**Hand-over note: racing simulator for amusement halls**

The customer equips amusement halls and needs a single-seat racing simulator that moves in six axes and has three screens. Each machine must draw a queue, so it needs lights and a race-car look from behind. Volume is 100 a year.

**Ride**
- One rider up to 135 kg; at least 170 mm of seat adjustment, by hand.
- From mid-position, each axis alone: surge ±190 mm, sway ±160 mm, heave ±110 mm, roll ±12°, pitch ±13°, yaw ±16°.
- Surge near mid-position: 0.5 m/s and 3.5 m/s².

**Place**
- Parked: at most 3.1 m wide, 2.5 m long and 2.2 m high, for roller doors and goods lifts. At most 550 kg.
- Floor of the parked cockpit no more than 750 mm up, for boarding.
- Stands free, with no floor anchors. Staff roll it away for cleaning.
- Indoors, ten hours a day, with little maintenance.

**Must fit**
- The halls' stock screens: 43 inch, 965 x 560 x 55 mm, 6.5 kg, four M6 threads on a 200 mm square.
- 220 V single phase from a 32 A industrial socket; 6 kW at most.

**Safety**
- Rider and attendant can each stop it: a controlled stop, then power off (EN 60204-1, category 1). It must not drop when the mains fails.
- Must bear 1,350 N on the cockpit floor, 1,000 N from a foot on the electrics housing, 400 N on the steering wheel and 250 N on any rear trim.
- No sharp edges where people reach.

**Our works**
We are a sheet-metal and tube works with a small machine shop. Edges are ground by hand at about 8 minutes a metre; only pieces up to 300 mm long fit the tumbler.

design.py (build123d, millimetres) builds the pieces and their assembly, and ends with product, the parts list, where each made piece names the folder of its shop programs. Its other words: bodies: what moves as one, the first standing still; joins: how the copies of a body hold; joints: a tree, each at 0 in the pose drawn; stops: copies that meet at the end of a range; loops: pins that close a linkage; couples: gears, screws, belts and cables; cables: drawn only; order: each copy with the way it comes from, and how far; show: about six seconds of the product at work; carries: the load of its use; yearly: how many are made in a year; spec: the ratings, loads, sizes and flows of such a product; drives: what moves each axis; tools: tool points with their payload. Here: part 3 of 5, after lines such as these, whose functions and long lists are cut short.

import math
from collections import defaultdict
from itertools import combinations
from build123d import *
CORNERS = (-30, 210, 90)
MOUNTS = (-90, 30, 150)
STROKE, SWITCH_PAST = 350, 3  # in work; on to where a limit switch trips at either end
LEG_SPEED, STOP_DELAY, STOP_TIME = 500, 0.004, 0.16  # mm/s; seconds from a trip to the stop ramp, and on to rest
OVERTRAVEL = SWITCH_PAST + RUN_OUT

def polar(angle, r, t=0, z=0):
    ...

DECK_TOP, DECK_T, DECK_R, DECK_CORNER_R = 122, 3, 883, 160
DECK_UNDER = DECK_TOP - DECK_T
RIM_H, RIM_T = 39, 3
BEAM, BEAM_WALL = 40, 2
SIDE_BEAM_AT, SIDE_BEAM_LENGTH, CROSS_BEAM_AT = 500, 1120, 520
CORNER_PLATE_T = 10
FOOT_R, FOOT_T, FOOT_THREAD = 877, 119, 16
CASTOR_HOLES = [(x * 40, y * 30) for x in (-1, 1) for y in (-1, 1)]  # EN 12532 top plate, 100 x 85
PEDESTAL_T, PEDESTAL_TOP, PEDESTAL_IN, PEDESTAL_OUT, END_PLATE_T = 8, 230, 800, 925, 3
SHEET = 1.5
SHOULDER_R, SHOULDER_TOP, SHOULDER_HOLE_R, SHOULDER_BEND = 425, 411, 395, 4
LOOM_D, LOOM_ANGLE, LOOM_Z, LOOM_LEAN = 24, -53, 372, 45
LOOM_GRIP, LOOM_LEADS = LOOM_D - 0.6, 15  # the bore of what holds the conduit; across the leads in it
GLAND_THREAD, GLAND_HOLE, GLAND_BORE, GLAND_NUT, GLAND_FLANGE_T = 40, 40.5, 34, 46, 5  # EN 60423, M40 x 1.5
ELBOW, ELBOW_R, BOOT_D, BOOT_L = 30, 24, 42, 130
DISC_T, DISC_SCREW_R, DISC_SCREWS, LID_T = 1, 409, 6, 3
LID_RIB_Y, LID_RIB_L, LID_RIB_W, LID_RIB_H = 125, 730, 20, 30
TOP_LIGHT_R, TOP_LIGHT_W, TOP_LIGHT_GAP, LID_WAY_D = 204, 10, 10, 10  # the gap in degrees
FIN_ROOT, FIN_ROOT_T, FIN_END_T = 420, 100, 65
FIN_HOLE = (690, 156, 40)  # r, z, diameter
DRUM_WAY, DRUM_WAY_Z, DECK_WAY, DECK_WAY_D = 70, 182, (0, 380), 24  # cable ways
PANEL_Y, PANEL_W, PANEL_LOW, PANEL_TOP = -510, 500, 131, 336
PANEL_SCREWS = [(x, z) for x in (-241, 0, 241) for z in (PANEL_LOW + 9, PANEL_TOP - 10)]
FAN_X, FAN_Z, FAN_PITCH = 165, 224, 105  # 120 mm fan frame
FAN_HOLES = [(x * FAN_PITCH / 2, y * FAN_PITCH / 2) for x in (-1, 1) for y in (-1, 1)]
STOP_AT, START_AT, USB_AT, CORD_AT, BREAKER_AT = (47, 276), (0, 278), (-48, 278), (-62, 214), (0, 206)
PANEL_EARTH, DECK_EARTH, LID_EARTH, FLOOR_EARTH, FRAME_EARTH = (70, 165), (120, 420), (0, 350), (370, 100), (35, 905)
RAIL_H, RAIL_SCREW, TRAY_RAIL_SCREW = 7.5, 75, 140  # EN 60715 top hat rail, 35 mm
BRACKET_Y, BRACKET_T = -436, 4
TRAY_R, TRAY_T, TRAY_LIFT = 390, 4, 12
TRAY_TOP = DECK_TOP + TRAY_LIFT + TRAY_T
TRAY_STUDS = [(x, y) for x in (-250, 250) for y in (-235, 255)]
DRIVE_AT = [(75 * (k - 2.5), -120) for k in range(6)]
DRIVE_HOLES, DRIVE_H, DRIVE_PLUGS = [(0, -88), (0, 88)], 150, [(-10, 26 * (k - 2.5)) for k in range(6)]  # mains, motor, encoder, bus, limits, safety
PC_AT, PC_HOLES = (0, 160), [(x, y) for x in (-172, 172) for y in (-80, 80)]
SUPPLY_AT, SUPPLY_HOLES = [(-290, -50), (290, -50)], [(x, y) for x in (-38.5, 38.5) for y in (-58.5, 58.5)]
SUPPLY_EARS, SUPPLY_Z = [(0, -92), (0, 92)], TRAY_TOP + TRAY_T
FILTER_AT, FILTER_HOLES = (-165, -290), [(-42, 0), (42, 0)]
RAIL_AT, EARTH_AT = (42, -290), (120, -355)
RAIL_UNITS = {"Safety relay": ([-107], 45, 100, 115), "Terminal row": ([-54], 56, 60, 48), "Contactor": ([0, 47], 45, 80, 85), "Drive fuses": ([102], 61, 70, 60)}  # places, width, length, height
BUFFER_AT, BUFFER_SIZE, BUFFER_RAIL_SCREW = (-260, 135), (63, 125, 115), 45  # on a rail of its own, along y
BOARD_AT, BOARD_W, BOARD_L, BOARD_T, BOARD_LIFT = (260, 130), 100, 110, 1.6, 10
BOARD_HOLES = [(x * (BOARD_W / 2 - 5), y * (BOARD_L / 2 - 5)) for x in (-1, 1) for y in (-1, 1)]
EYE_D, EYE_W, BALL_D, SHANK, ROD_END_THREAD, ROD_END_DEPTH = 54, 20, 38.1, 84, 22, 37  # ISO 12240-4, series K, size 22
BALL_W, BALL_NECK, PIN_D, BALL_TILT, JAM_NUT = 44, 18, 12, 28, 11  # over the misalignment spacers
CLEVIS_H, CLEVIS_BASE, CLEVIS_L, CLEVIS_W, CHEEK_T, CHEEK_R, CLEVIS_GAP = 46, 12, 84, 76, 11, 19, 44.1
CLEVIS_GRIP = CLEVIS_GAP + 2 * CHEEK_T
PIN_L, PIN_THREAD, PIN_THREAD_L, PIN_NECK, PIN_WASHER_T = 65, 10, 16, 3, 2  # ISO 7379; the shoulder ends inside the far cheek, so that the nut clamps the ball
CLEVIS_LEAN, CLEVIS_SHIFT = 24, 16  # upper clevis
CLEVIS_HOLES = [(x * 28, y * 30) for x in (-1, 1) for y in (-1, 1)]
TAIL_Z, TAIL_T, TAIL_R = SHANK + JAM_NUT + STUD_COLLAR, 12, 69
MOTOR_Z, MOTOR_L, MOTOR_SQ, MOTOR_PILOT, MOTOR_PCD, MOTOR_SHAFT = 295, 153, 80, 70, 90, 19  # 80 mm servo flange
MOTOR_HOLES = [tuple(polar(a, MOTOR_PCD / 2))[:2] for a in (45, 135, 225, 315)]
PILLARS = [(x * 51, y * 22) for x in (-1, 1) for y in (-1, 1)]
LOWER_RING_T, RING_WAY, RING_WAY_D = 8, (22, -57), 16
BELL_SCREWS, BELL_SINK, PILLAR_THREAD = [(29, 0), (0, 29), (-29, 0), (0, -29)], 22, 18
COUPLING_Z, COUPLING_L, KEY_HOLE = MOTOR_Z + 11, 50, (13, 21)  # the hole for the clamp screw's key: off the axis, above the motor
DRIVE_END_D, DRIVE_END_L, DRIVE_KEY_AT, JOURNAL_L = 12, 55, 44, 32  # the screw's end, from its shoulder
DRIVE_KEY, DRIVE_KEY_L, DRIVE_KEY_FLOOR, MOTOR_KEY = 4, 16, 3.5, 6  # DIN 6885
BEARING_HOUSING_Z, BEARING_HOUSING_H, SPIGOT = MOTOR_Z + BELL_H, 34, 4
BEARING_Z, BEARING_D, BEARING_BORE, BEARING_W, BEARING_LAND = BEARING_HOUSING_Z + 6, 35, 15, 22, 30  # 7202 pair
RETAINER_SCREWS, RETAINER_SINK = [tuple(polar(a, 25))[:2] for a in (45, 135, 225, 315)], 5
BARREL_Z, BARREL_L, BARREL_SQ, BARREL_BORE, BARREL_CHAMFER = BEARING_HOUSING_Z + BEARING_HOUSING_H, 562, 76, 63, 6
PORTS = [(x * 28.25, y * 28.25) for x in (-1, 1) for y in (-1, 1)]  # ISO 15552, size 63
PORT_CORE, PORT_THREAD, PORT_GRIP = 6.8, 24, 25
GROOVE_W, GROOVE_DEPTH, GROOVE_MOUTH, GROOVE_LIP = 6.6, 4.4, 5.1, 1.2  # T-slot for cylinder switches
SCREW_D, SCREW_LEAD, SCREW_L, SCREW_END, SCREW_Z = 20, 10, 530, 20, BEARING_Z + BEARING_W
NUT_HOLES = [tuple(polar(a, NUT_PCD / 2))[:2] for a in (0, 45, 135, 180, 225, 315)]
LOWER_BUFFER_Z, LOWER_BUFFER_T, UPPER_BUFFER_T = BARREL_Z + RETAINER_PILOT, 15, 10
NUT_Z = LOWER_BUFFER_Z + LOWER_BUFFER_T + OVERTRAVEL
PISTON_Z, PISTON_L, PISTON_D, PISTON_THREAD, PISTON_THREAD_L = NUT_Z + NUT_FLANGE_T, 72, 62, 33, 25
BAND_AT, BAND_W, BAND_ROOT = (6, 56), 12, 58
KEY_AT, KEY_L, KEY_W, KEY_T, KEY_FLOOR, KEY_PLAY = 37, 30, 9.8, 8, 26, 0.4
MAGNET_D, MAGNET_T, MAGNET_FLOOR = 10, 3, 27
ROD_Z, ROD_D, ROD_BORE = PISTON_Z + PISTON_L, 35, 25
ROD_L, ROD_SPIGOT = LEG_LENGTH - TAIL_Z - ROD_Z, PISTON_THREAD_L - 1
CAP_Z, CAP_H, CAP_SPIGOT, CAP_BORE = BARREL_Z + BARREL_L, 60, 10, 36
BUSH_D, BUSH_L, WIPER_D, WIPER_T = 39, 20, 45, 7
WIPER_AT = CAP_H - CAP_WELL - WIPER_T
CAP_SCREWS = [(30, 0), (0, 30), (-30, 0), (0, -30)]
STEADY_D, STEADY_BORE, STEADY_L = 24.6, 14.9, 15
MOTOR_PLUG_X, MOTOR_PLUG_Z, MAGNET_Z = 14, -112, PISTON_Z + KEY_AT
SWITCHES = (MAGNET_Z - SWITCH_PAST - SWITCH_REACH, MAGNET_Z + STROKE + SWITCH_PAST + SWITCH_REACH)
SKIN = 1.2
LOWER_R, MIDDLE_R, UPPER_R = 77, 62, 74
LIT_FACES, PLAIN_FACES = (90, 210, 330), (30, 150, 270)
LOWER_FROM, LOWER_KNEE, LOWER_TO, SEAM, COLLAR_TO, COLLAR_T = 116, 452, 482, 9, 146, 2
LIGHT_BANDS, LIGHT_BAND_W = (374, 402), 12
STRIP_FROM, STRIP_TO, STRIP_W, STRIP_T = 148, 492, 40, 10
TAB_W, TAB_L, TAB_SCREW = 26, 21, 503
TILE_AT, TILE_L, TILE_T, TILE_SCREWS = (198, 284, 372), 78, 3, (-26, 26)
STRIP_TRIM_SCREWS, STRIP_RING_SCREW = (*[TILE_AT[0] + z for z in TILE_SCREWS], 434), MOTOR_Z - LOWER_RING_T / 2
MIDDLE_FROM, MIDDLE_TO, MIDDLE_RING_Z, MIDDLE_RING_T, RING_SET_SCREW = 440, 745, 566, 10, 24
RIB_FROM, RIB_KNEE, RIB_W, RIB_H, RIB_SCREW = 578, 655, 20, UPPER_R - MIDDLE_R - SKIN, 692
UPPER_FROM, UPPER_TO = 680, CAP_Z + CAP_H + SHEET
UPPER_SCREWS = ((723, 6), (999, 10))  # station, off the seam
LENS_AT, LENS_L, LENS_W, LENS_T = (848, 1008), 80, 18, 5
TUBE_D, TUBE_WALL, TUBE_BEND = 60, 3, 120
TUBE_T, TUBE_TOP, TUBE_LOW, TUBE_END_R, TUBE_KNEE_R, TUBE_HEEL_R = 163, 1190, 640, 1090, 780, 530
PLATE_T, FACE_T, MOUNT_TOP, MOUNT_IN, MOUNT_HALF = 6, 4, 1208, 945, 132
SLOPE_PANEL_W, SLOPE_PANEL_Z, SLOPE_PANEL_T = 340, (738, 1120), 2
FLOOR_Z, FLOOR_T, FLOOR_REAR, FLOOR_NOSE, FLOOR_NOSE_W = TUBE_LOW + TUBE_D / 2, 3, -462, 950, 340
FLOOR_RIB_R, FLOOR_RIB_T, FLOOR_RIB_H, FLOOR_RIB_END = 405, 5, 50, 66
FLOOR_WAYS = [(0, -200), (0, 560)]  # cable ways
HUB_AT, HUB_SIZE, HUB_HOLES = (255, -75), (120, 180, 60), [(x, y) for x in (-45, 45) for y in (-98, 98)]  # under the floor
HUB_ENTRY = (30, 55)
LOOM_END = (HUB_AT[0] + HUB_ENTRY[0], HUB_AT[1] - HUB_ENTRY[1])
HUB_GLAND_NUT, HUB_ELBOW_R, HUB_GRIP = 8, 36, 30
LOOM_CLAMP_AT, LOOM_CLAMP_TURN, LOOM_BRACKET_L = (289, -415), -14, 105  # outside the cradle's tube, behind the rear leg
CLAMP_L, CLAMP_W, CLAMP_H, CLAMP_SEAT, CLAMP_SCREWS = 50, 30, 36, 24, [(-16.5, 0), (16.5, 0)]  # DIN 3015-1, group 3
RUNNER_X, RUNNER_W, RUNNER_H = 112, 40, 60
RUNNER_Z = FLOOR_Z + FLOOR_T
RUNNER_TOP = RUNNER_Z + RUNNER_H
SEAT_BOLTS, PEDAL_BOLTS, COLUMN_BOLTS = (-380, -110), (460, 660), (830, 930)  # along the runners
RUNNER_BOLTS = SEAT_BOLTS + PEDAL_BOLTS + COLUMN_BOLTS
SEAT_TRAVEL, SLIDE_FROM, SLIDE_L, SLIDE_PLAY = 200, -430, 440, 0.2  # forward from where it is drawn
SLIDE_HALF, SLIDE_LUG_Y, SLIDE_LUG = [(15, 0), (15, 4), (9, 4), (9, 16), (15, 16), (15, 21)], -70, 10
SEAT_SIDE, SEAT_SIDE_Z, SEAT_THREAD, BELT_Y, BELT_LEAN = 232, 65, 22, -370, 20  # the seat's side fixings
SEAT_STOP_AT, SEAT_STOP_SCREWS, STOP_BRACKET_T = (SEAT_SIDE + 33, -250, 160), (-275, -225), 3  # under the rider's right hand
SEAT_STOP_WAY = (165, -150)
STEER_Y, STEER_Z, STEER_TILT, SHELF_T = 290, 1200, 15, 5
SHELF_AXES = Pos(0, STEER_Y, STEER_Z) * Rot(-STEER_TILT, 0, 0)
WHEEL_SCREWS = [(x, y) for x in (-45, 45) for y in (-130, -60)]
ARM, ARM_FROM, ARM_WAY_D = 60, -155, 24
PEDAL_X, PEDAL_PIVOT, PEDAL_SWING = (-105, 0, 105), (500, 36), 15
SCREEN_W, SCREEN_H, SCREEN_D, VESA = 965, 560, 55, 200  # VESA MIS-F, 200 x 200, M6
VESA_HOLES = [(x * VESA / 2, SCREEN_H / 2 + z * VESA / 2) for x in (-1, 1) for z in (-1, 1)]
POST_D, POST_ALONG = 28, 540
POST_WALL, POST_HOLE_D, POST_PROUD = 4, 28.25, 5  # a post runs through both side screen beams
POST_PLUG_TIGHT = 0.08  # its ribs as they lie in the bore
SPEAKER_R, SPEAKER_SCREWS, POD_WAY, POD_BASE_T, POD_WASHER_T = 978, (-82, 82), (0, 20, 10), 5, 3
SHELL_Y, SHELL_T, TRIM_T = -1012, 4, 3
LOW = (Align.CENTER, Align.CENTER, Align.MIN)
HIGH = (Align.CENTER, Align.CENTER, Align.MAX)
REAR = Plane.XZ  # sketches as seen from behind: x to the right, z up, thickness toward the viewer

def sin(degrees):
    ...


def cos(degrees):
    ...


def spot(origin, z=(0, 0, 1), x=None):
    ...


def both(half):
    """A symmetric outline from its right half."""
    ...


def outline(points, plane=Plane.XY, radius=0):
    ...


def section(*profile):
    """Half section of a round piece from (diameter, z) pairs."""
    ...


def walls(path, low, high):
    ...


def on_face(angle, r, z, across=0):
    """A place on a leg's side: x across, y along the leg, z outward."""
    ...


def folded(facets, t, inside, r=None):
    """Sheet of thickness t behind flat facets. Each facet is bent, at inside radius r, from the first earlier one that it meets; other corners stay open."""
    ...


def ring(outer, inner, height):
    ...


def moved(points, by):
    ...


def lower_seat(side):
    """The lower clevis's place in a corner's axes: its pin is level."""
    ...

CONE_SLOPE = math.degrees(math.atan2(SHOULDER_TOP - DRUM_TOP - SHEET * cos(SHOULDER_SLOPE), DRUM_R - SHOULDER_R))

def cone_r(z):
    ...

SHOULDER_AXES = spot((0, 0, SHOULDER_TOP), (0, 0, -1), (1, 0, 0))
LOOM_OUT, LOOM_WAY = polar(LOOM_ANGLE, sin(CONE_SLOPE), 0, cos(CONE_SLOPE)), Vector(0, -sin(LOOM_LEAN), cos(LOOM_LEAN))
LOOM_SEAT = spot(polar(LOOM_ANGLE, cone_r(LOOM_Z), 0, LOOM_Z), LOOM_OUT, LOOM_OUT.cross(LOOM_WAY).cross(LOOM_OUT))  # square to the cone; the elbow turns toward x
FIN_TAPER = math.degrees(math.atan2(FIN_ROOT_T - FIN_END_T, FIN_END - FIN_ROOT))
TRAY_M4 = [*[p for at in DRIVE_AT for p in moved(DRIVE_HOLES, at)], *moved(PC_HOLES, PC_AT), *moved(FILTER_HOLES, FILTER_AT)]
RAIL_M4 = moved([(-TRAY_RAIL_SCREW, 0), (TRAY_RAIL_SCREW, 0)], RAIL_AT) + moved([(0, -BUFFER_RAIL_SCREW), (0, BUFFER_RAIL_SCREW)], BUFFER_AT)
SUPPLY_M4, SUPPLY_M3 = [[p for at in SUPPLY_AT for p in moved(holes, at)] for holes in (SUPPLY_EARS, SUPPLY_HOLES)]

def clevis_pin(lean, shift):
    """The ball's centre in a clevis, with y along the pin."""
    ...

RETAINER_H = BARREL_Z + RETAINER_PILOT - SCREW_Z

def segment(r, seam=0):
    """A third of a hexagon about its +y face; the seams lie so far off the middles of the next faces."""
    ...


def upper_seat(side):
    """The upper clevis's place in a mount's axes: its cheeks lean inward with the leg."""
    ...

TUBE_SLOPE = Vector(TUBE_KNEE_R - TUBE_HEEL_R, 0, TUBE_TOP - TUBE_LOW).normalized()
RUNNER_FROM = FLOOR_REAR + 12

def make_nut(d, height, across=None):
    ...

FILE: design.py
def make_tube_plug():
    """The tube's end is z = 0; the ribs are drawn as one band"""
    with BuildPart() as plug:
        with BuildSketch():
            RectangleRounded(ARM, ARM, 6)
        extrude(amount=5)
        fillet(plug.edges().group_by(Axis.Z)[-1], 2)
        with BuildSketch():
            RectangleRounded(ARM - 2 * BEAM_WALL, ARM - 2 * BEAM_WALL, BEAM_WALL)
            RectangleRounded(ARM - 9, ARM - 9, 1, mode=Mode.SUBTRACT)
        extrude(amount=-17)
    return plug.part


def make_post_plug():
    """The tube's end is z = 0; the ribs are drawn as one band"""
    shank = POST_D - 2 * POST_WALL + POST_PLUG_TIGHT
    with BuildPart() as plug:
        revolve(section((0, 0), (shank - 4, 0), (shank - 4, -12), (shank, -12), (shank, 0), (POST_D, 0), (POST_D, 5), (0, 5)), Axis.Z)
        fillet(plug.edges().group_by(Axis.Z)[-1], 2)
    return plug.part


def make_light_band():
    """It lines a lower shroud behind its two slots and the upper tile's light way."""
    path = segment(LOWER_R - SKIN, SEAM)
    with BuildPart() as band:
        add(folded(walls(path, LIGHT_BANDS[0] - 20, LIGHT_BANDS[1] + 12), 2, (0, 0, 0), 0.5))
    return band.part


def make_foot():
    with BuildPart() as foot:
        revolve(section((0, 0), (48, 0), (52, 3), (52, 10), (44, 16), (FOOT_THREAD, 18), (FOOT_THREAD, DECK_TOP + 10), (0, DECK_TOP + 10)), Axis.Z)
        with BuildSketch(Plane.XY.offset(16)):
            RegularPolygon(12, 6, major_radius=False)
        extrude(amount=13)
    return foot.part


CASTOR_AXLE = (-25, 0, -62)


def make_castor_fork():
    with BuildPart() as fork:
        with BuildSketch():
            RectangleRounded(100, 85, 6)
            with Locations(*CASTOR_HOLES):
                Circle(4.5, mode=Mode.SUBTRACT)
        extrude(amount=-3)
        Cylinder(26, 18, align=HIGH)
        for y in (-17, 20):
            extrude(outline([(17, -14), (-20, -14), (-37, -62), (-32, -73), (-17, -73)], REAR.offset(-y)), amount=3, dir=(0, -1, 0))
        with Locations(Pos(*CASTOR_AXLE) * Rot(90, 0, 0)):
            Cylinder(5, 42)
    return fork.part


def make_castor_wheel():
    with BuildPart() as wheel:
        with Locations(Pos(*CASTOR_AXLE) * Rot(90, 0, 0)):
            Cylinder(37.5, 32)
            chamfer(wheel.edges().filter_by(GeomType.CIRCLE), 3)
            Cylinder(12, 34)
            Hole(5.02)
    return wheel.part


def make_fan():
    """The face that lies on the panel is z = 0."""
    with BuildPart() as frame:
        with BuildSketch():
            RectangleRounded(120, 120, 6)
            Circle(57.8, mode=Mode.SUBTRACT)
            with Locations(*FAN_HOLES):
                Circle(2.15, mode=Mode.SUBTRACT)
        extrude(amount=-25)
        with Locations((0, 0, -25)):
            Cylinder(21, 3.4, align=LOW)
            Cylinder(2, 18, align=LOW)
            with PolarLocations(39, 4, 20):
                Box(40, 4, 3.4, align=LOW)
    return frame.part


def make_fan_rotor():
    with BuildPart() as rotor:
        with Locations((0, 0, -21)):
            Cylinder(21, 19, align=LOW)
            Cylinder(2.02, 14.02, align=LOW, mode=Mode.SUBTRACT)
        with Locations(*[Rot(0, 0, 360 / 7 * k) * Pos(36.5, 0, -11.5) * Rot(35, 0, 0) for k in range(7)]):
            Box(37, 26, 1.5)
    return rotor.part


def make_stop_body():
    with BuildPart() as body:
        revolve(section((0, -47), (21, -47), (21, -13), (22, -13), (22, 0), (29.5, 0), (29.5, 11), (16, 11), (16, 20), (0, 20)), Axis.Z)
    return body.part


def make_stop_head():
    with BuildPart() as head:
        revolve(section((0, 20), (40, 20), (40, 32), (34, 37), (18, 39), (0, 39)), Axis.Z)
    return head.part


def make_start_button():
    with BuildPart() as button:
        revolve(section((0, -30), (17, -30), (17, -16), (19, -16), (19, 0), (22, 0), (21, 2), (15, 2), (14.5, 2.3), (0, 2.3)), Axis.Z)
    return button.part


def make_gland():
    with BuildPart() as gland:
        revolve(section((12, -9), (20, -9), (20, 0), (25, 0), (25, 7), (21, 7), (21, 10), (24, 10), (24, 20), (17, 27), (12, 27)), Axis.Z)
    return gland.part


BOOT_AXES = Pos(ELBOW_R, 0, GLAND_FLANGE_T) * Rot(0, ELBOW, 0) * Pos(-ELBOW_R, 0, 0)


def make_loom_flange():
    """It lies on the shoulder at z = 0."""
    with BuildPart() as flange:
        revolve(section((GLAND_BORE, -10), (GLAND_THREAD, -10), (GLAND_THREAD, 0), (56, 0), (56, 3), (50, GLAND_FLANGE_T), (GLAND_BORE, GLAND_FLANGE_T)), Axis.Z)
    return flange.part


def make_loom_boot():
    """The gland's elbow, its sleeve against kinks, and the collar that grips the loom."""
    neck = BOOT_L - 12
    with BuildPart() as sleeve:
        revolve(section((GLAND_BORE, 0), (BOOT_D, 0), (28, neck), (32, neck), (32, BOOT_L), (LOOM_GRIP, BOOT_L), (LOOM_GRIP, neck)), Axis.Z)
    with BuildPart() as boot:
        with BuildSketch(Plane.XY.offset(GLAND_FLANGE_T)):
            Circle(BOOT_D / 2)
            Circle(GLAND_BORE / 2, mode=Mode.SUBTRACT)
        revolve(axis=Axis((ELBOW_R, 0, GLAND_FLANGE_T), (0, 1, 0)), revolution_arc=ELBOW)
        add(BOOT_AXES * sleeve.part)
    return boot.part


HUB_MOUTH = spot((HUB_ELBOW_R, 0, HUB_GLAND_NUT + HUB_ELBOW_R), (1, 0, 0))


def make_hub_gland():  # its body, swivel and grip in one
    """It lies on the floor at z = 0; the elbow turns toward x."""
    with BuildPart() as gland:
        revolve(section((GLAND_BORE, -9), (GLAND_THREAD, -9), (GLAND_THREAD, HUB_GLAND_NUT), (GLAND_BORE, HUB_GLAND_NUT)), Axis.Z)
        add(make_nut(GLAND_THREAD - 1, HUB_GLAND_NUT, GLAND_NUT))
        with BuildSketch(Plane.XY.offset(HUB_GLAND_NUT)):
            Circle(BOOT_D / 2)
            Circle(GLAND_BORE / 2, mode=Mode.SUBTRACT)
        revolve(axis=Axis((HUB_ELBOW_R, 0, HUB_GLAND_NUT), (0, 1, 0)), revolution_arc=90)
        add(HUB_MOUTH * ring(BOOT_D, LOOM_GRIP, HUB_GRIP))
    return gland.part

def make_loom_clamp():  # its two halves in one
    """The conduit runs along y; the mouths are rounded against kinks."""
    with BuildPart() as clamp:
        Box(CLAMP_L, CLAMP_W, CLAMP_H, align=LOW)
        with Locations(spot((0, 0, CLAMP_H / 2), (0, 1, 0))):
            Hole(LOOM_GRIP / 2)
        fillet(clamp.edges().filter_by(GeomType.CIRCLE), 3)
        with Locations(*[(*p, CLAMP_H) for p in CLAMP_SCREWS]):
            CounterBoreHole(3.3, 5.25, CLAMP_H - CLAMP_SEAT)
    return clamp.part


def make_usb_socket():
    """Its ears lie behind the panel at z = 0."""
    with BuildPart() as socket:
        with BuildSketch():
            SlotOverall(38, 11, rotation=90)
            with Locations((0, -14), (0, 14)):
                Circle(1.5, mode=Mode.SUBTRACT)
        extrude(amount=-7)
        Box(11, 19, 32, align=HIGH)
        Box(5.2, 12.6, 9, align=HIGH, mode=Mode.SUBTRACT)
    return socket.part


def make_din_rail(screws):
    hat = [(-17.5, RAIL_H), (-12.5, RAIL_H), (-12.5, 1), (12.5, 1), (12.5, RAIL_H), (17.5, RAIL_H), (17.5, RAIL_H - 1), (13.5, RAIL_H - 1), (13.5, 0), (-13.5, 0), (-13.5, RAIL_H - 1), (-17.5, RAIL_H - 1)]
    with BuildPart() as rail:
        extrude(outline(hat, Plane.YZ), amount=screws + 12, both=True)
        with Locations((-screws, 0), (screws, 0)):
            Hole(2.25)
    return rail.part


def rail_unit(width, length, height, nose=0):
    """A unit that clips on the top hat rail; z = 0 is the rail's back."""
    with BuildPart() as unit:
        with Locations((0, 0, RAIL_H - 3)):
            Box(width, length, height - RAIL_H + 3, align=LOW)
            Box(width, 31, 3, align=LOW, mode=Mode.SUBTRACT)
        with Locations((0, 0, RAIL_H - 1)):
            Box(width, 35, 1, align=LOW, mode=Mode.SUBTRACT)
        if nose:
            with Locations((0, 0, height)):
                Box(width, 45, nose, align=LOW)
        with Locations((0, 0, height)), GridLocations(width / 2, length - 16, 2, 2):
            Hole(3, 6)  # terminals
    return unit.part


def make_breaker():
    with BuildPart() as breaker:
        add(rail_unit(63, 88, 55, BRACKET_Y - PANEL_Y - 51))
        with Locations((0, 0, BRACKET_Y - PANEL_Y + 4)):
            with Locations((-23, -8), (-6, -8)):
                Box(8, 12, 7, align=LOW)  # a toggle for each pole
            with Locations((-14.5, -3, 7)):
                Box(32, 7, 4, align=LOW)  # their tie bar
            with Locations((9, 13), (12, -17)):
                Cylinder(2.5, 1, align=LOW)  # trip flag, lamp
            with Locations((23, -17)):
                Box(9, 6, 2, align=LOW)  # test button
    return breaker.part


def footed_box(w, d, h, holes, foot=2):
    """A cased unit on a foot plate with screw holes."""
    with BuildPart() as unit:
        Box(w, d, h, align=LOW)
        Box(max(w, *[2 * abs(x) + 14 for x, y in holes]), max(d, *[2 * abs(y) + 14 for x, y in holes]), foot, align=LOW)
        with Locations(*[(*p, foot) for p in holes]):
            Hole(2.25, foot)
    return unit.part


def make_cockpit_hub():
    """Its back lies on the floor's underside at z = 0."""
    with BuildPart() as hub:
        add(footed_box(*HUB_SIZE, HUB_HOLES))
        with Locations(HUB_ENTRY):
            Hole(GLAND_THREAD / 2, 12)  # the loom's entry
    return hub.part


def make_servo_drive():
    with BuildPart() as drive:
        add(footed_box(55, 160, DRIVE_H, DRIVE_HOLES))
        with Locations((27.5, 0, 20)), GridLocations(0, 12, 1, 12):
            Box(24, 7, 130, align=LOW, mode=Mode.SUBTRACT)  # heat sink
        with Locations(*[(*p, DRIVE_H) for p in DRIVE_PLUGS]):
            Box(16, 22, 12, align=LOW)
    return drive.part


def make_supply():
    with BuildPart() as supply:
        Box(97, 159, 30, align=LOW)
        with Locations((0, -79.5, 16)):
            Box(80, 34, 14, align=LOW, mode=Mode.SUBTRACT)  # terminals
        with Locations(*SUPPLY_HOLES):
            Cylinder(1.5, 3, align=LOW, mode=Mode.SUBTRACT)  # screws may enter by 2
    return supply.part


def make_standoff():
    with BuildPart() as standoff:
        add(make_nut(3, BOARD_LIFT))
        Cylinder(2, 3, align=LOW)
        Cylinder(1.5, 6, align=HIGH)
    return standoff.part


def make_screen():
    with BuildPart() as screen:
        with Locations((0, 0, SCREEN_H / 2)):
            Box(SCREEN_W, 14, SCREEN_H, align=(Align.CENTER, Align.MIN, Align.CENTER))
            Box(SCREEN_W - 110, SCREEN_D, SCREEN_H - 110, align=(Align.CENTER, Align.MIN, Align.CENTER))
            Box(SCREEN_W - 16, 1, SCREEN_H - 20, align=(Align.CENTER, Align.MIN, Align.CENTER), mode=Mode.SUBTRACT)
        with Locations(*[spot((x, SCREEN_D, z), (0, 1, 0)) for x, z in VESA_HOLES]):
            Hole(3, 14)
    return screen.part


SEAT_BACK = [(60, 380, -455, 120), (230, 420, -530, 170), (470, 416, -650, 130), (680, 410, -770, 125), (770, 366, -825, 95), (846, 264, -873, 75), (884, 170, -896, 62), (900, 70, -900, 45)]  # z, width, rear, depth
SEAT_PAN = [(-470, 390, 150), (-300, 450, 200), (-100, 460, 190), (-10, 420, 160)]  # y, width, height


def seat_rows(plane_of, rows):
    sketches = []
    for at, width, centre, depth in rows:
        with BuildSketch(plane_of(at)) as row:
            with Locations((0, centre)):
                RectangleRounded(width, depth, 0.42 * min(depth, width))
        sketches.append(row.sketch)
    return sketches


SEAT_FIXINGS = [(-1, BELT_Y), *[(1, y) for y in (BELT_Y, *SEAT_STOP_SCREWS)]]  # side, y


def make_seat_rail():  # a rolled section with weld nuts; its balls and the teeth for the latch are left out
    with BuildPart() as rail:
        extrude(outline(both(SLIDE_HALF), REAR.offset(-SLIDE_FROM)), amount=SLIDE_L, dir=(0, 1, 0))
        with Locations((0, SLIDE_LUG_Y, SLIDE_HALF[-1][1])):
            Box(SLIDE_LUG, SLIDE_LUG, SLIDE_LUG / 2, align=LOW)  # ends the travel both ways
        with Locations(*[(0, y) for y in SEAT_BOLTS]):
            Hole(4)
    return rail.part


def make_seat():
    """With the upper halves of its slides and the bar that lifts both latches; z = 0 lies on the runners."""
    across, top = lambda y: REAR.offset(-y), SLIDE_HALF[-1][1]
    track = [(x + SLIDE_PLAY, z - SLIDE_PLAY * (z < top)) for x, z in SLIDE_HALF]
    with BuildPart() as seat:
        loft(seat_rows(Plane.XY.offset, [(z, w, rear + d / 2, d) for z, w, rear, d in SEAT_BACK]), ruled=True)
        loft(seat_rows(across, [(y, w, 25 + (h - 25) / 2, h - 25) for y, w, h in SEAT_PAN]), ruled=True)
        loft(seat_rows(Plane.XY.offset, [(z, w - 90, rear + 160, 190) for z, w, rear, d in ((125, 400, -483, 0), *SEAT_BACK[1:5])]), ruled=True, mode=Mode.SUBTRACT)
        loft(seat_rows(across, [(-370, 310, 215, 200), (-100, 350, 225, 200), (0, 340, 228, 200)]), ruled=True, mode=Mode.SUBTRACT)
        for x in (-RUNNER_X, RUNNER_X):
            with Locations((x, SLIDE_FROM, 8)):
                Box(RUNNER_W, SLIDE_L - 40, 32, align=(Align.CENTER, Align.MIN, Align.MIN))
            extrude(outline(moved(both(track), (x, 0)), across(SLIDE_FROM)), amount=SLIDE_L, dir=(0, 1, 0), mode=Mode.SUBTRACT)
            with Locations((x, SLIDE_LUG_Y - SEAT_TRAVEL / 2, top)):
                Box(SLIDE_LUG + 2, SLIDE_LUG + SEAT_TRAVEL, SLIDE_LUG / 2 + 1, align=LOW, mode=Mode.SUBTRACT)
        with BuildSketch(Plane.XY.offset(top)):
            RectangleRounded(170, 90, 25)
            RectangleRounded(150, 70, 15, mode=Mode.SUBTRACT)
        extrude(amount=10)
        with Locations((0, (BELT_Y + SEAT_STOP_SCREWS[1]) / 2, SEAT_SIDE_Z)):
            Box(2 * SEAT_SIDE, SEAT_STOP_SCREWS[1] - BELT_Y + 50, 40)
        with Locations(*[spot((s * SEAT_SIDE, y, SEAT_SIDE_Z), (s, 0, 0)) for s, y in SEAT_FIXINGS]):
            Hole(4, SEAT_THREAD)
    return seat.part


def make_belt():
    """Lap belt with its buckle and two anchors; their screws lie on the x axis."""
    t, lap = 3, 215
    path = both([(SEAT_SIDE + t, -15), (SEAT_SIDE + t, 135), (130, lap)])
    with BuildPart() as belt:
        add(folded([[(a[0], -24, a[1]), (a[0], 24, a[1]), (b[0], 24, b[1]), (b[0], -24, b[1])] for a, b in zip(path, path[1:])], t, (0, 0, 0)))
        with Locations((0, 0, lap)):
            Box(80, 58, 20)
        with Locations(Rot(0, 90, 0)):
            Hole(4.5)
    return belt.part


WHEEL_HUB = spot((0, -170, 62), (0, -1, 0), (1, 0, 0))


def make_wheel_base():
    """z = 0 lies on the shelf."""
    with BuildPart() as base:
        with BuildSketch(REAR.offset(170)):
            with Locations((0, 62)):
                RectangleRounded(124, 124, 8)
        extrude(amount=-140)
        with Locations(WHEEL_HUB):
            Hole(15.05, 90)
            with Locations((0, 0, -60)):
                Cylinder(30.5, 60.1, mode=Mode.SUBTRACT)
        with Locations(*WHEEL_SCREWS):
            Cylinder(3, 14, align=LOW, mode=Mode.SUBTRACT)
    return base.part


def make_steering_wheel():
    with BuildPart() as wheel:
        revolve(section((0, -90), (60, -90), (60, -30), (30, -30), (30, 40), (82, 70), (82, 86), (0, 86)), Axis.Z)
        with Locations((0, 0, 82)):
            Torus(140, 15)
            with PolarLocations(85, 3, 180, 270):
                Box(110, 36, 6)
    return wheel.part


def make_pedal_base():
    y, z = PEDAL_PIVOT
    with BuildPart() as base:
        with BuildSketch():
            with Locations((0, 545)):
                RectangleRounded(320, 300, 12)
            with Locations(*[(s * RUNNER_X, y) for s in (-1, 1) for y in PEDAL_BOLTS]):
                Circle(4, mode=Mode.SUBTRACT)
        extrude(amount=14)
        with Locations(*[(x + s * 14.1, y, 14) for x in PEDAL_X for s in (-1, 1)]):
            Box(8, 30, z, align=LOW)
        with Locations(spot((0, y, z), (1, 0, 0))):
            Cylinder(5, 2 * PEDAL_X[-1] + 36)
        with Locations(*[(x, y + 70, 14) for x in PEDAL_X]):
            Box(30, 40, 20, align=LOW)  # sensors
    return base.part


def make_pedal():
    """Its pivot is the x axis."""
    with BuildPart() as pedal:
        with Locations(Rot(0, 90, 0)):
            Cylinder(14, 20)
        with Locations(Rot(-15, 0, 0)):
            Box(20, 16, 170, align=LOW)
            with Locations((0, -11, 150)):
                Box(70, 6, 100)
        with Locations(Rot(0, 90, 0)):
            Hole(5.03)
    return pedal.part


def make_speaker():
    with BuildPart() as speaker:
        add(footed_box(56, 146, 36, [(0, t) for t in SPEAKER_SCREWS]))
        with Locations((0, -36, 36), (0, 36, 36)):
            Cone(10, 24, 8, align=HIGH, mode=Mode.SUBTRACT)
    return speaker.part


# ================================================================ where each copy goes, in the order of assembly
# Machine screws without a lock nut, the rod's thread and the end studs are set with medium threadlocker. Cut edges are deburred.
PLACES, BODIES, JOINS, JOINTS, LOOPS, COUPLES, DRIVES, STOPS = defaultdict(list), defaultdict(list), [], [], [], [], [], []
UP, DOWN = (0, 0, 1), (0, 0, -1)


def heading(place, way=UP):
    return (place * Pos(*way)).position - place.position


def point(place, *at):
    return (place * Pos(*at)).position


class Bench:
    """A sub-assembly. A copy comes from `way` in its own axes; a join names one partner for all copies, or a list with one for each."""

    def __init__(self, name, body, axes=Location()):
        self.name, self.body, self.axes, self.steps = name, body, axes, []

    def copy(self, piece, place, body):
        PLACES[piece].append(place)
        BODIES[body or self.body].append(name := f"{piece}-{len(PLACES[piece])}")
        return name

    def put(self, piece, *places, way=UP, travel=150, then=(), body=None, axes=None, wound=False, **joins):
        names, last = [], None
        for k, place in enumerate(places or [Location()]):
            place = (self.axes if axes is None else axes) * place
            names.append(name := self.copy(piece, place, body))
            step = {"put": [name], "in_place": "wound"} if wound else {"put": [name], "from": heading(place, way), "travel": travel}
            if then:
                step = {"put": [name], "path": [heading(place, way) * travel, *then]}
            if last and not (joins or then or wound) and (last["from"] - step["from"]).length < 1e-6:
                last["put"].append(name)
            else:
                self.steps.append(last := step)
            for how, partners in joins.items():
                partner = partners[k] if isinstance(partners, list) else partners
                JOINS.extend([name, other, how] for other in (partner if isinstance(partner, tuple) else (partner,)))
        return names if len(names) > 1 else names[0]

    def unit(self, parts, place=Location(), way=UP, travel=150, axes=None):
        """The parts of one bought unit: (piece, body) or (piece, body, its place in the unit)."""
        place = (self.axes if axes is None else axes) * place
        names = [self.copy(piece, place * (own[0] if own else Location()), body) for piece, body, *own in parts]
        self.steps.append({"put": names, "from": heading(place, way), "travel": travel})
        return names

    def add(self, other, way=UP, travel=300, **more):
        self.steps += [{"group": other.name, "steps": other.steps}, {"put": ["@" + other.name], "from": heading(other.axes, way), "travel": travel, **more}]


def named_in(steps):
    return [name for step in steps for name in (named_in(step["steps"]) if "group" in step else step["put"]) if not name.startswith("@")]


def down(x, y, z):
    return spot((x, y, z), DOWN, (1, 0, 0))


def facing_rear(x, y, z):
    return spot((x, y, z), (0, -1, 0), (1, 0, 0))


def turned(angles, place=Location()):
    return [Rot(0, 0, angle) * place for angle in angles]


def earth(bench, place, t, sheet, stud="Earth stud"):
    """A clinch stud from the far face of a sheet of thickness t, bare of paint, with its tag and nut."""
    bench.put(stud, place, way=DOWN, travel=30, press=sheet)
    bench.put("Earth tag", place * Pos(0, 0, t), travel=30)
    bench.put("Nut M6", place * Pos(0, 0, t + 1), travel=30)


PLUG_AXES = spot((-290, -250, 33), (0, 1, 0))
BUFFER_AXES = Pos(*BUFFER_AT, TRAY_TOP) * Rot(0, 0, 90)


def build_base():
    base = Bench("base", "base")
    deck = base.put("Deck", Pos(0, 0, DECK_UNDER))
    level = DECK_UNDER - BEAM / 2
    plates = base.put("Corner plate", *turned(CORNERS, Pos(0, 0, DECK_UNDER - CORNER_PLATE_T)), way=DOWN, weld=deck)  # MIG, stitched
    sides = base.put("Side beam", *turned(MOUNTS, spot((SIDE_BEAM_AT, 0, level), (0, 1, 0), (1, 0, 0))), way=(0, 1, 0), weld=[(deck, plates[a], plates[b]) for a, b in ((0, 1), (0, 2), (1, 2))])
    base.put("Cross beam", *turned(CORNERS, spot((CROSS_BEAM_AT, 0, level), (0, 1, 0), (1, 0, 0))), way=(0, 1, 0), weld=[(deck, sides[a], sides[b]) for a, b in ((0, 1), (0, 2), (1, 2))])
    base.put("Rim", *turned([a + 30 for a in CORNERS], Pos(polar(-30, DECK_R, 0, DECK_UNDER - RIM_H))), way=DOWN, weld=deck)
    backs = base.put("Pedestal back", *turned(CORNERS), weld=deck)
    fronts = base.put("Pedestal front", *turned(CORNERS, Pos(PEDESTAL_IN + 2, 0, 0)), weld=deck)
    base.put("Pedestal", *turned(CORNERS), weld=[(deck, *ends) for ends in zip(backs, fronts)])
    base.put("Breaker bracket", weld=deck)
    drum = base.put("Drum", Pos(0, 0, DECK_TOP), travel=250, weld=deck)
    base.put("Shoulder", SHOULDER_AXES, way=DOWN, weld=drum)
    base.put("Service box", way=(0, -1, 0), weld=deck)
    fin_ways = []
    for corner in turned(CORNERS):
        fin = base.put("Fin back", corner, travel=320, weld=deck)
        for s in (1, -1):
            along = Vector(cos(FIN_TAPER), -s * sin(FIN_TAPER), 0)
            across = along.cross(Vector(UP))
            side = corner * spot(Vector(FIN_ROOT, s * FIN_ROOT_T, 0) - across * (SHEET * (s > 0)), across, along)
            base.put("Fin side", side, way=(0, 1, 0), travel=320, weld=(deck, fin))
            fin_ways.append(side * Pos((FIN_HOLE[0] - FIN_ROOT) / cos(FIN_TAPER), FIN_HOLE[1], SHEET * (s > 0)) * Rot(180 * (s > 0), 0, 0))
    for corner in turned(CORNERS):
        castor = corner * Pos(DECK_R, 0, DECK_UNDER - CORNER_PLATE_T)
        base.unit([("Castor", None), ("Castor wheel", None)], castor, DOWN)
        base.put("Cap screw M8x12", *[castor * down(*p, -3) for p in CASTOR_HOLES])
        for s in (-1, 1):
            foot = Bench(f"foot {len(PLACES['Nut M16']) + 1}", "base", corner * Pos(FOOT_R, s * FOOT_T, 0))
            foot.put("Levelling foot")
            foot.put("Nut M16", Pos(0, 0, DECK_UNDER - CORNER_PLATE_T - 14.8))
            base.add(foot, DOWN, 150)
        base.put("Lower clevis", *[corner * lower_seat(s) for s in (-1, 1)])
        base.put("Cap screw M8x20", *[corner * lower_seat(s) * Pos(*p, CLEVIS_BASE) for s in (-1, 1) for p in CLEVIS_HOLES])
    base.put("Fin grommet", *fin_ways, travel=60)
    base.put("Tray stud", *[Pos(*p, DECK_UNDER) for p in TRAY_STUDS], way=DOWN, press=deck)
    earth(base, Pos(*DECK_EARTH, DECK_UNDER), DECK_T, deck)
    base.put("Deck grommet", down(*DECK_WAY, DECK_TOP), travel=150)
    base.put("Floor light", *turned(MOUNTS, spot((SIDE_BEAM_AT, 0, DECK_UNDER - BEAM), DOWN, (1, 0, 0))), glue=sides)

    tray = Bench("tray", "base")
    earth(tray, Pos(*EARTH_AT, TRAY_TOP - TRAY_T), TRAY_T, tray.put("Tray", Pos(0, 0, TRAY_TOP - TRAY_T)))
    for piece, at in zip(("Supply 24 V", "Supply 12 V"), SUPPLY_AT):
        supply = Bench(piece.lower(), "base", Pos(*at, TRAY_TOP))
        supply.put("Supply plate")
        supply.put(piece, Pos(0, 0, TRAY_T))
        supply.put("Button screw M3x6", *[down(*p, 0) for p in SUPPLY_HOLES], travel=20)
        tray.add(supply, travel=60)
    tray.put("Button screw M4x8", *[Pos(*p, SUPPLY_Z) for p in SUPPLY_M4], travel=50)
    tray.put("Servo drive", *[Pos(*at, TRAY_TOP) for at in DRIVE_AT], travel=200)
    tray.put("Computer", Pos(*PC_AT, TRAY_TOP), travel=200)
    tray.put("Mains filter", Pos(*FILTER_AT, TRAY_TOP))
    switchgear = Bench("switchgear", "base", Pos(*RAIL_AT, TRAY_TOP))
    rail = switchgear.put("Tray rail")
    for piece, (places, *_) in RAIL_UNITS.items():
        switchgear.put(piece, *[Pos(x, 0, 0) for x in places], way=(1, 0, 0), travel=300, clamp=rail)
    tray.add(switchgear)
    buffer = Bench("buffer module", "base", BUFFER_AXES)
    buffer.put("Buffer module", way=(1, 0, 0), clamp=buffer.put("Buffer rail"))
    tray.add(buffer)
    tray.put("Button screw M4x6", *[Pos(*p, TRAY_TOP + foot) for places, foot in ((TRAY_M4, 2), (RAIL_M4, 1)) for p in places], travel=20)
    tray.put("Standoff", *[Pos(*p, TRAY_TOP) for p in moved(BOARD_HOLES, BOARD_AT)])
    tray.put("Motion board", Pos(*BOARD_AT, TRAY_TOP + BOARD_LIFT))
    tray.put("Button screw M3x6", *[Pos(*p, TRAY_TOP + BOARD_LIFT + BOARD_T) for p in moved(BOARD_HOLES, BOARD_AT)], travel=20)
    base.put("Tray spacer", *[Pos(*p, DECK_TOP) for p in TRAY_STUDS], travel=320)
    base.add(tray, travel=320)
    base.put("Lock nut M6", *[Pos(*p, TRAY_TOP) for p in TRAY_STUDS], travel=320)

    rail_place = facing_rear(BREAKER_AT[0], BRACKET_Y, BREAKER_AT[1])
    breaker = Bench("breaker", "base", rail_place)
    breaker.put("Breaker", way=(1, 0, 0), clamp=breaker.put("Breaker rail"))
    base.add(breaker)
    base.put("Button screw M4x6", *[rail_place * Pos(x, 0, 1) for x in (-RAIL_SCREW, RAIL_SCREW)])

    panel = Bench("panel", "base", facing_rear(0, PANEL_Y + SHEET, 0))
    earth(panel, down(*PANEL_EARTH, SHEET) * Rot(0, 0, 90), SHEET, panel.put("Service panel"))
    for x in (-FAN_X, FAN_X):
        panel.unit([("Fan", None), ("Fan rotor", None)], Pos(x, FAN_Z, 0), DOWN)
        panel.put("Fan screw", *[Pos(*p, SHEET) for p in moved(FAN_HOLES, (x, FAN_Z))], travel=20)
    panel.unit([("Stop button", None), ("Stop button head", None)], Pos(*STOP_AT, SHEET))
    panel.put("Start button", Pos(*START_AT, SHEET))
    panel.put("Cord gland", Pos(*CORD_AT, SHEET))
    for piece, at in (("Stop button nut", STOP_AT), ("Start button nut", START_AT), ("Cord gland nut", CORD_AT)):
        panel.put(piece, down(*at, 0))
    panel.put("USB socket", Pos(*USB_AT, 0), way=DOWN)
    panel.put("Button screw M3x6", *[Pos(USB_AT[0], USB_AT[1] + z, SHEET) for z in (-14, 14)], travel=20)
    base.add(panel, travel=150)
    base.put("Trim screw", *[facing_rear(x, PANEL_Y, z) for x, z in PANEL_SCREWS], travel=20)
    base.put("Mains plug", PLUG_AXES, way=(0, 0, 1), travel=900)
    base.unit([("Loom flange", None), ("Loom boot", None)], LOOM_SEAT, travel=40)
    hollow = (GLAND_NUT / 2 / cos(30)) ** 2 * sin(CONE_SLOPE) / (2 * cone_r(LOOM_Z))  # the nut's corners bear in the cone's hollow
    base.put("Loom nut", spot(point(LOOM_SEAT, 0, 0, -SHEET - hollow), -LOOM_OUT, polar(LOOM_ANGLE + 90, 1)), travel=20, then=[polar(LOOM_ANGLE, -100), Vector(0, 0, 200)])

    lid = Bench("lid", "base", Pos(0, 0, SHOULDER_TOP))
    plate = lid.put("Lid plate")
    lid.put("Lid rib", *[spot((0, s * LID_RIB_Y, -LID_RIB_H / 2), (1, 0, 0), UP) for s in (-1, 1)], way=(-1, 0, 0), weld=plate)  # MIG, stitched
    earth(lid, down(*LID_EARTH, LID_T), LID_T, plate)
    lid.put("Lid grommet", Pos(TOP_LIGHT_R, 0, 0), way=DOWN, travel=30)
    lid.put("Top light", Pos(0, 0, LID_T), glue=plate)
    diffuser = lid.put("Diffuser", Pos(0, 0, LID_T), glue=plate)
    lid.put("Top disc", Pos(0, 0, LID_T + TRIM_T), glue=diffuser)
    base.add(lid, travel=100)
    base.put("Long trim screw", *[Pos(polar(360 / DISC_SCREWS * k, DISC_SCREW_R, 0, SHOULDER_TOP + LID_T + TRIM_T + DISC_T)) for k in range(DISC_SCREWS)], travel=30)
    return base


def leg_seats(corner, side, mount):
    """The places of a leg's two clevises, and its own axes: z along it, x level."""
    low, high = Rot(0, 0, corner) * lower_seat(side), Rot(0, 0, mount) * upper_seat(-side)
    a, b = point(low, 0, 0, CLEVIS_H), point(high, 0, CLEVIS_SHIFT, CLEVIS_H)
    return low, high, spot(a, b - a, Vector(UP).cross(b - a))


def build_shrouds(leg, n, axes):
    plain, lit = [a - 90 for a in PLAIN_FACES], [a - 90 for a in LIT_FACES]
    put = lambda piece, places, travel=40, **more: leg.put(piece, *places, axes=axes, travel=travel, **more)
    put("Middle shroud", turned(plain), 100, way=(0, 1, 0))
    put("Button screw M4x8", [on_face(a, MIDDLE_R, MIDDLE_RING_Z) for a in LIT_FACES + PLAIN_FACES])
    put("Rib", [spot(polar(a, MIDDLE_R, RIB_W / 2), polar(a - 90, 1), polar(a, 1)) for a in PLAIN_FACES], way=(1, 0, 0))
    put("Long trim screw", [on_face(a, MIDDLE_R + RIB_H, RIB_SCREW) for a in PLAIN_FACES])
    for k in range(3):
        upper = Bench(f"upper shroud {n}.{k + 1}", leg.body, axes * Rot(0, 0, lit[k]))
        shell = upper.put("Upper shroud")
        upper.put("Armour", on_face(90, UPPER_R, 0), travel=40, weld=shell)  # TIG, tacked
        upper.put("Lens", *[on_face(90, UPPER_R, z) for z in LENS_AT], travel=40, glue=shell)
        leg.add(upper, (0, 1, 0), 100)
        lower = Bench(f"lower shroud {n}.{k + 1}", leg.body, axes * Rot(0, 0, plain[k]))
        shell = lower.put("Lower shroud")
        lower.put("Shroud collar", way=(0, 1, 0), weld=shell)
        lower.put("Light band", way=(0, -1, 0), glue=shell)
        lower.put("Lens light", on_face(150, LOWER_R - SKIN, TILE_AT[0]) * Rot(0, 0, 90), way=DOWN, travel=30, glue=shell)
        leg.add(lower, (0, 1, 0), 100)
    put("Trim screw", [on_face(a, UPPER_R, z, s * across) for a in PLAIN_FACES for z, across in UPPER_SCREWS for s in (-1, 1)])
    put("Strip tab", [on_face(a, MIDDLE_R, 0) for a in LIT_FACES])
    put("Trim screw", [on_face(a, MIDDLE_R + SKIN, TAB_SCREW) for a in LIT_FACES])
    face, (lower_at, dark_at, upper_at) = LOWER_R + STRIP_T, TILE_AT
    put("Button screw M4x8", [on_face(a, LOWER_R, STRIP_RING_SCREW) for a in LIT_FACES])
    put("Light strip", [on_face(a, LOWER_R, 0) for a in LIT_FACES])
    for piece, z in (("Lower tile", lower_at), ("Dark tile", dark_at), ("Upper tile", upper_at)):
        put(piece, [on_face(a, face, z) for a in LIT_FACES])
    put("Button screw M3x10", [on_face(a, face + TILE_T, at + z) for a in LIT_FACES for at in (dark_at, upper_at) for z in TILE_SCREWS])
    put("Long trim screw", [on_face(a, face + TILE_T * (z < dark_at), z) for a in LIT_FACES for z in STRIP_TRIM_SCREWS])


def pin_up(bench, pin, body, aside):
    """The shoulder screw goes in from the outside of the machine; washer and nut come from aside."""
    outside = math.copysign(90, heading(pin, (0, -1, 0)).dot(Vector(pin.position.X, pin.position.Y, 0)))
    head, far = Rot(outside, 0, 0) * Pos(0, 0, CLEVIS_GRIP / 2), Rot(-outside, 0, 0) * Pos(0, 0, CLEVIS_GRIP / 2)
    bench.put("Shoulder screw", head * Pos(0, 0, -PIN_L), travel=250, body=body, axes=pin)
    bench.put("Washer M10", far, travel=PIN_THREAD_L + 2, then=[aside], body=body, axes=pin)
    bench.put("Lock nut M10", far * Pos(0, 0, PIN_WASHER_T), travel=PIN_THREAD_L, then=[aside], body=body, axes=pin)

def build_leg(n, low, high, axes):
    barrel_body, rod_body, rotor_body = f"barrel {n}", f"rod {n}", f"rotor {n}"
    at = lambda z: Pos(0, 0, z)
    dress = axes * Rot(0, 0, 180 * (n <= 2))  # the rear legs show a plain face

    plunger = Bench(f"plunger {n}", rod_body, axes)
    spindle, nut = plunger.unit([("Ball screw", rotor_body, at(SCREW_Z)), ("Ball nut", None, at(NUT_Z))])
    piston = plunger.put("Piston", at(PISTON_Z), travel=520)
    plunger.put("Cap screw M6x20", *[down(*p, NUT_Z) for p in NUT_HOLES], travel=130)
    plunger.put("Wear band", *[at(PISTON_Z + z) for z in BAND_AT], wound=True)
    plunger.put("Guide key", *[on_face(a, KEY_FLOOR, MAGNET_Z) for a in (0, 180)], travel=30)
    plunger.put("Magnet", on_face(-90, MAGNET_FLOOR, MAGNET_Z), travel=30, glue=piston)
    plunger.put("Steady bush", at(SCREW_Z + SCREW_L), travel=40, body=rotor_body, press=spindle)
    plunger.put("Circlip", at(SCREW_Z + SCREW_L + STEADY_L + 0.05), travel=20, body=rotor_body, snap=spindle)
    plunger.put("Rod", at(ROD_Z), travel=440)

    cap = Bench(f"front cap {n}", barrel_body, axes)
    front = cap.put("Front cap", at(CAP_Z))
    cap.put("Rod bush", at(CAP_Z + WIPER_AT - BUSH_L), press=front)
    cap.put("Wiper", at(CAP_Z + WIPER_AT), press=front)
    upper_buffer = cap.put("Upper buffer", at(CAP_Z - CAP_SPIGOT - UPPER_BUFFER_T), way=DOWN, glue=front)

    leg = Bench(f"leg {n}", barrel_body, axes)
    leg.put("Bearing housing", at(BEARING_HOUSING_Z))
    leg.unit([("Screw bearing outer", None), ("Screw bearing inner", rotor_body)], at(BEARING_Z))  # push fits; retainer and lock nut clamp the rings
    retainer = leg.put("Bearing retainer", at(SCREW_Z))
    leg.put("Cap screw M4x12", *[Pos(*p, SCREW_Z + RETAINER_H - RETAINER_SINK) for p in RETAINER_SCREWS], travel=30)
    lower_buffer = leg.put("Lower buffer", at(LOWER_BUFFER_Z), glue=retainer)
    leg.add(plunger, travel=150)
    leg.put("Lock nut", at(BEARING_Z - 8), way=DOWN, body=rotor_body)
    barrel = leg.put("Barrel", at(BARREL_Z), travel=650)
    leg.put("Cap screw M8x45", *[down(*p, BARREL_Z - PORT_GRIP) for p in PORTS])
    leg.put("Drive key", on_face(180, DRIVE_KEY_FLOOR, SCREW_Z - DRIVE_KEY_AT), travel=60, body=rotor_body)
    coupling = leg.put("Coupling", at(COUPLING_Z), way=DOWN, body=rotor_body, clamp=spindle)
    leg.put("Coupling housing", at(MOTOR_Z), way=DOWN)
    leg.put("Cap screw M5x55", *[down(*p, MOTOR_Z + BELL_SINK) for p in BELL_SCREWS])
    leg.put("Lower ring", at(MOTOR_Z - LOWER_RING_T), way=DOWN, axes=dress)
    leg.put("Ring grommet", down(*RING_WAY, MOTOR_Z), way=DOWN, travel=40)
    motor, rotor = leg.unit([("Servo motor", None), ("Servo motor rotor", rotor_body)], at(MOTOR_Z), DOWN)
    JOINS.append([coupling, rotor, "clamp"])
    leg.put("Cap screw M6x20", *[down(*p, MOTOR_Z - 8) for p in MOTOR_HOLES], travel=200)
    leg.put("Pillar", *[Pos(*p, TAIL_Z + TAIL_T) for p in PILLARS], way=DOWN, travel=200)
    tail = Bench(f"tail {n}", barrel_body, axes)
    tail.put("Cable clamp", at(TAIL_Z), way=(0, -1, 0), glue=tail.put("Tail plate", at(TAIL_Z)))
    tail.put("End stud", down(0, 0, TAIL_Z))
    tail.put("Stud nut", at(TAIL_Z + TAIL_T))
    leg.add(tail, DOWN, 100)
    leg.put("Cap screw M8x200", *[down(*p, TAIL_Z) for p in PILLARS], travel=220)
    leg.put("Limit switch", *[on_face(-90, BARREL_SQ / 2 - GROOVE_DEPTH, z) for z in SWITCHES], way=(0, 1, 0), travel=BARREL_L, clamp=barrel)
    leg.put("Middle ring", at(MIDDLE_RING_Z - MIDDLE_RING_T / 2), travel=500)
    leg.put("Set screw", *[on_face(a, BARREL_SQ / 2 + 20, MIDDLE_RING_Z, RING_SET_SCREW) for a in (90, 270)], travel=50)
    leg.put("Leg light", *[on_face(a, BARREL_SQ / 2, CAP_Z - 140) for a in (0, 180)], travel=30, glue=barrel)
    leg.add(cap, travel=150)
    leg.put("Cap screw M8x45", *[Pos(*p, CAP_Z + PORT_GRIP) for p in PORTS])
    leg.put("Shroud cap", at(CAP_Z + CAP_H), axes=dress)
    leg.put("Button screw M4x8", *[Pos(*p, UPPER_TO) for p in CAP_SCREWS], travel=30)

    leg.put("End stud", at(ROD_Z + ROD_L), body=rod_body)

    pins = [low * clevis_pin(0, 0), high * clevis_pin(CLEVIS_LEAN, CLEVIS_SHIFT)]
    for pin, way, body, holder in zip(pins, (-heading(axes), heading(axes)), (barrel_body, rod_body), ("base", "cockpit")):
        eye = spot(pin.position, way, heading(pin, (0, 1, 0)).cross(way))
        leg.put("Jam nut", at(-SHANK - JAM_NUT), body=body, axes=eye)
        leg.unit([("Rod end", body), ("Rod end ball", holder, eye.inverse() * pin)], axes=eye)
    build_shrouds(leg, n, dress)

    along, swing = heading(axes), {"tilt": [-BALL_TILT, BALL_TILT], "lean": [-BALL_TILT, BALL_TILT], "turn": [-30, 30]}
    JOINTS.append({"name": f"foot {n}", "type": "ball", "on": "base", "moves": barrel_body, "at": pins[0].position, "axis": heading(pins[0], (0, 1, 0)), "range": swing})
    JOINTS.append({"name": f"leg {n}", "type": "slide", "on": barrel_body, "moves": rod_body, "at": point(axes, 0, 0, CAP_Z), "axis": along, "range": [-OVERTRAVEL, STROKE + OVERTRAVEL]})
    JOINTS.append({"name": f"screw {n}", "type": "hinge", "on": barrel_body, "moves": rotor_body, "at": point(axes, 0, 0, BEARING_Z), "axis": along})
    head = {"type": "ball", "at": pins[1].position, "axis": heading(pins[1], (0, 1, 0))}
    if n == 1:
        JOINTS.append({"name": "head 1", "on": rod_body, "moves": "cockpit", "range": swing, **head})
    else:
        LOOPS.append({"between": [rod_body, "cockpit"], **head})
    COUPLES.append({"follows": f"screw {n}", "drive": f"leg {n}", "ratio": -360 / SCREW_LEAD, "between": [spindle, nut], "unit": True})
    thrust = lambda torque: round(0.9 * 2000 * math.pi * torque / SCREW_LEAD, -1)
    DRIVES.append({"joint": f"leg {n}", "by": [motor, rotor], "rated": thrust(3.18), "peak": thrust(9.54), "speed": LEG_SPEED, "brake": True})
    STOPS.extend([{"joint": f"leg {n}", "at": -OVERTRAVEL, "between": [nut, lower_buffer]}, {"joint": f"leg {n}", "at": STROKE + OVERTRAVEL, "between": [piston, upper_buffer]}])
    return leg


WHEEL_AXES = SHELF_AXES * Pos(0, 0, SHELF_T)
CLAMP_AXES = Pos(*LOOM_CLAMP_AT, RUNNER_Z + PLATE_T) * Rot(0, 0, LOOM_CLAMP_TURN)
HUB_GLAND_AXES = Pos(*LOOM_END, RUNNER_Z) * Rot(0, 0, -90)
SEAT_AXES = Pos(0, 0, RUNNER_TOP)
SEAT_STOP_AXES = SEAT_AXES * Pos(*SEAT_STOP_AT)


def build_cradle():
    cradle = Bench("cradle", "cockpit")
    floor = cradle.put("Floor", Pos(0, 0, FLOOR_Z))
    tubes = cradle.put("Cradle tube", *turned(CORNERS), way=(1, 0, -1), travel=200, weld=floor)  # MIG
    for mount, pair in zip(turned(MOUNTS), [(tubes[a], tubes[b]) for a, b in ((0, 1), (0, 2), (1, 2))]):
        cradle.put("Floor rib", mount * spot((FLOOR_RIB_R, 0, TUBE_LOW), (1, 0, 0), (0, 1, 0)), way=DOWN, travel=80, then=[Vector(0, 0, -100)], weld=(floor, *pair))
        face = cradle.put("Mount face", mount * Pos(TUBE_END_R, 0, 0), way=(1, 0, 0), weld=pair)
        saddle = cradle.put("Saddle", mount, way=DOWN, weld=(face, *pair))
        back = cradle.put("Mount back", mount * Pos(MOUNT_IN - FACE_T, 0, 0), travel=200, weld=saddle)
        cradle.put("Mount top", mount * Pos(0, 0, MOUNT_TOP - PLATE_T), weld=(face, back))
        inward = Vector(0, -1, 0).cross(TUBE_SLOPE)
        foot = Vector(TUBE_HEEL_R, 0, TUBE_LOW) + TUBE_SLOPE * ((SLOPE_PANEL_Z[0] - TUBE_LOW) / TUBE_SLOPE.Z)
        cradle.put("Slope panel", mount * spot(foot + inward * (TUBE_D / 2), inward, (0, -1, 0)), weld=pair)
    runners = cradle.put("Runner", *[spot((s * RUNNER_X, 0, RUNNER_Z + RUNNER_H / 2), (0, 1, 0), UP) for s in (-1, 1)], way=(1, 0, 0), weld=floor)
    for s, runner in zip((-1, 1), runners):
        cradle.put("Sleeve", *[Pos(s * RUNNER_X, y, RUNNER_Z) for y in RUNNER_BOLTS], weld=runner)
    cradle.put("Slotted plate", facing_rear(0, RUNNER_FROM, RUNNER_Z + RUNNER_H / 2), way=(0, 1, 0), weld=tuple(runners))
    cradle.put("Loom bracket", CLAMP_AXES * Pos(0, 0, -PLATE_T), weld=floor)
    earth(cradle, down(*FLOOR_EARTH, RUNNER_Z), FLOOR_T, floor)
    for _, seat, _ in LEGS:
        cradle.put("Upper clevis", seat)
        cradle.put("Cap screw M8x20", *[seat * Pos(*p, CLEVIS_BASE) for p in CLEVIS_HOLES])
    cradle.put("Floor grommet", *[Pos(*p, FLOOR_Z) for p in FLOOR_WAYS], way=DOWN, travel=100)
    cradle.put("Deck grommet", Pos(*SEAT_STOP_WAY, FLOOR_Z), way=DOWN, travel=100)
    cradle.put("Cockpit hub", down(*HUB_AT, FLOOR_Z))
    cradle.put("Button screw M4x12", *[Pos(*p, RUNNER_Z) for p in moved(HUB_HOLES, HUB_AT)])
    cradle.put("Lock nut M4", *[down(*p, FLOOR_Z - 2) for p in moved(HUB_HOLES, HUB_AT)])
    cradle.put("Hub gland", HUB_GLAND_AXES)
    cradle.put("Loom clamp", CLAMP_AXES)
    cradle.put("Cap screw M6x30", *[Pos(*p, CLAMP_SEAT) for p in CLAMP_SCREWS], axes=CLAMP_AXES)
    return cradle
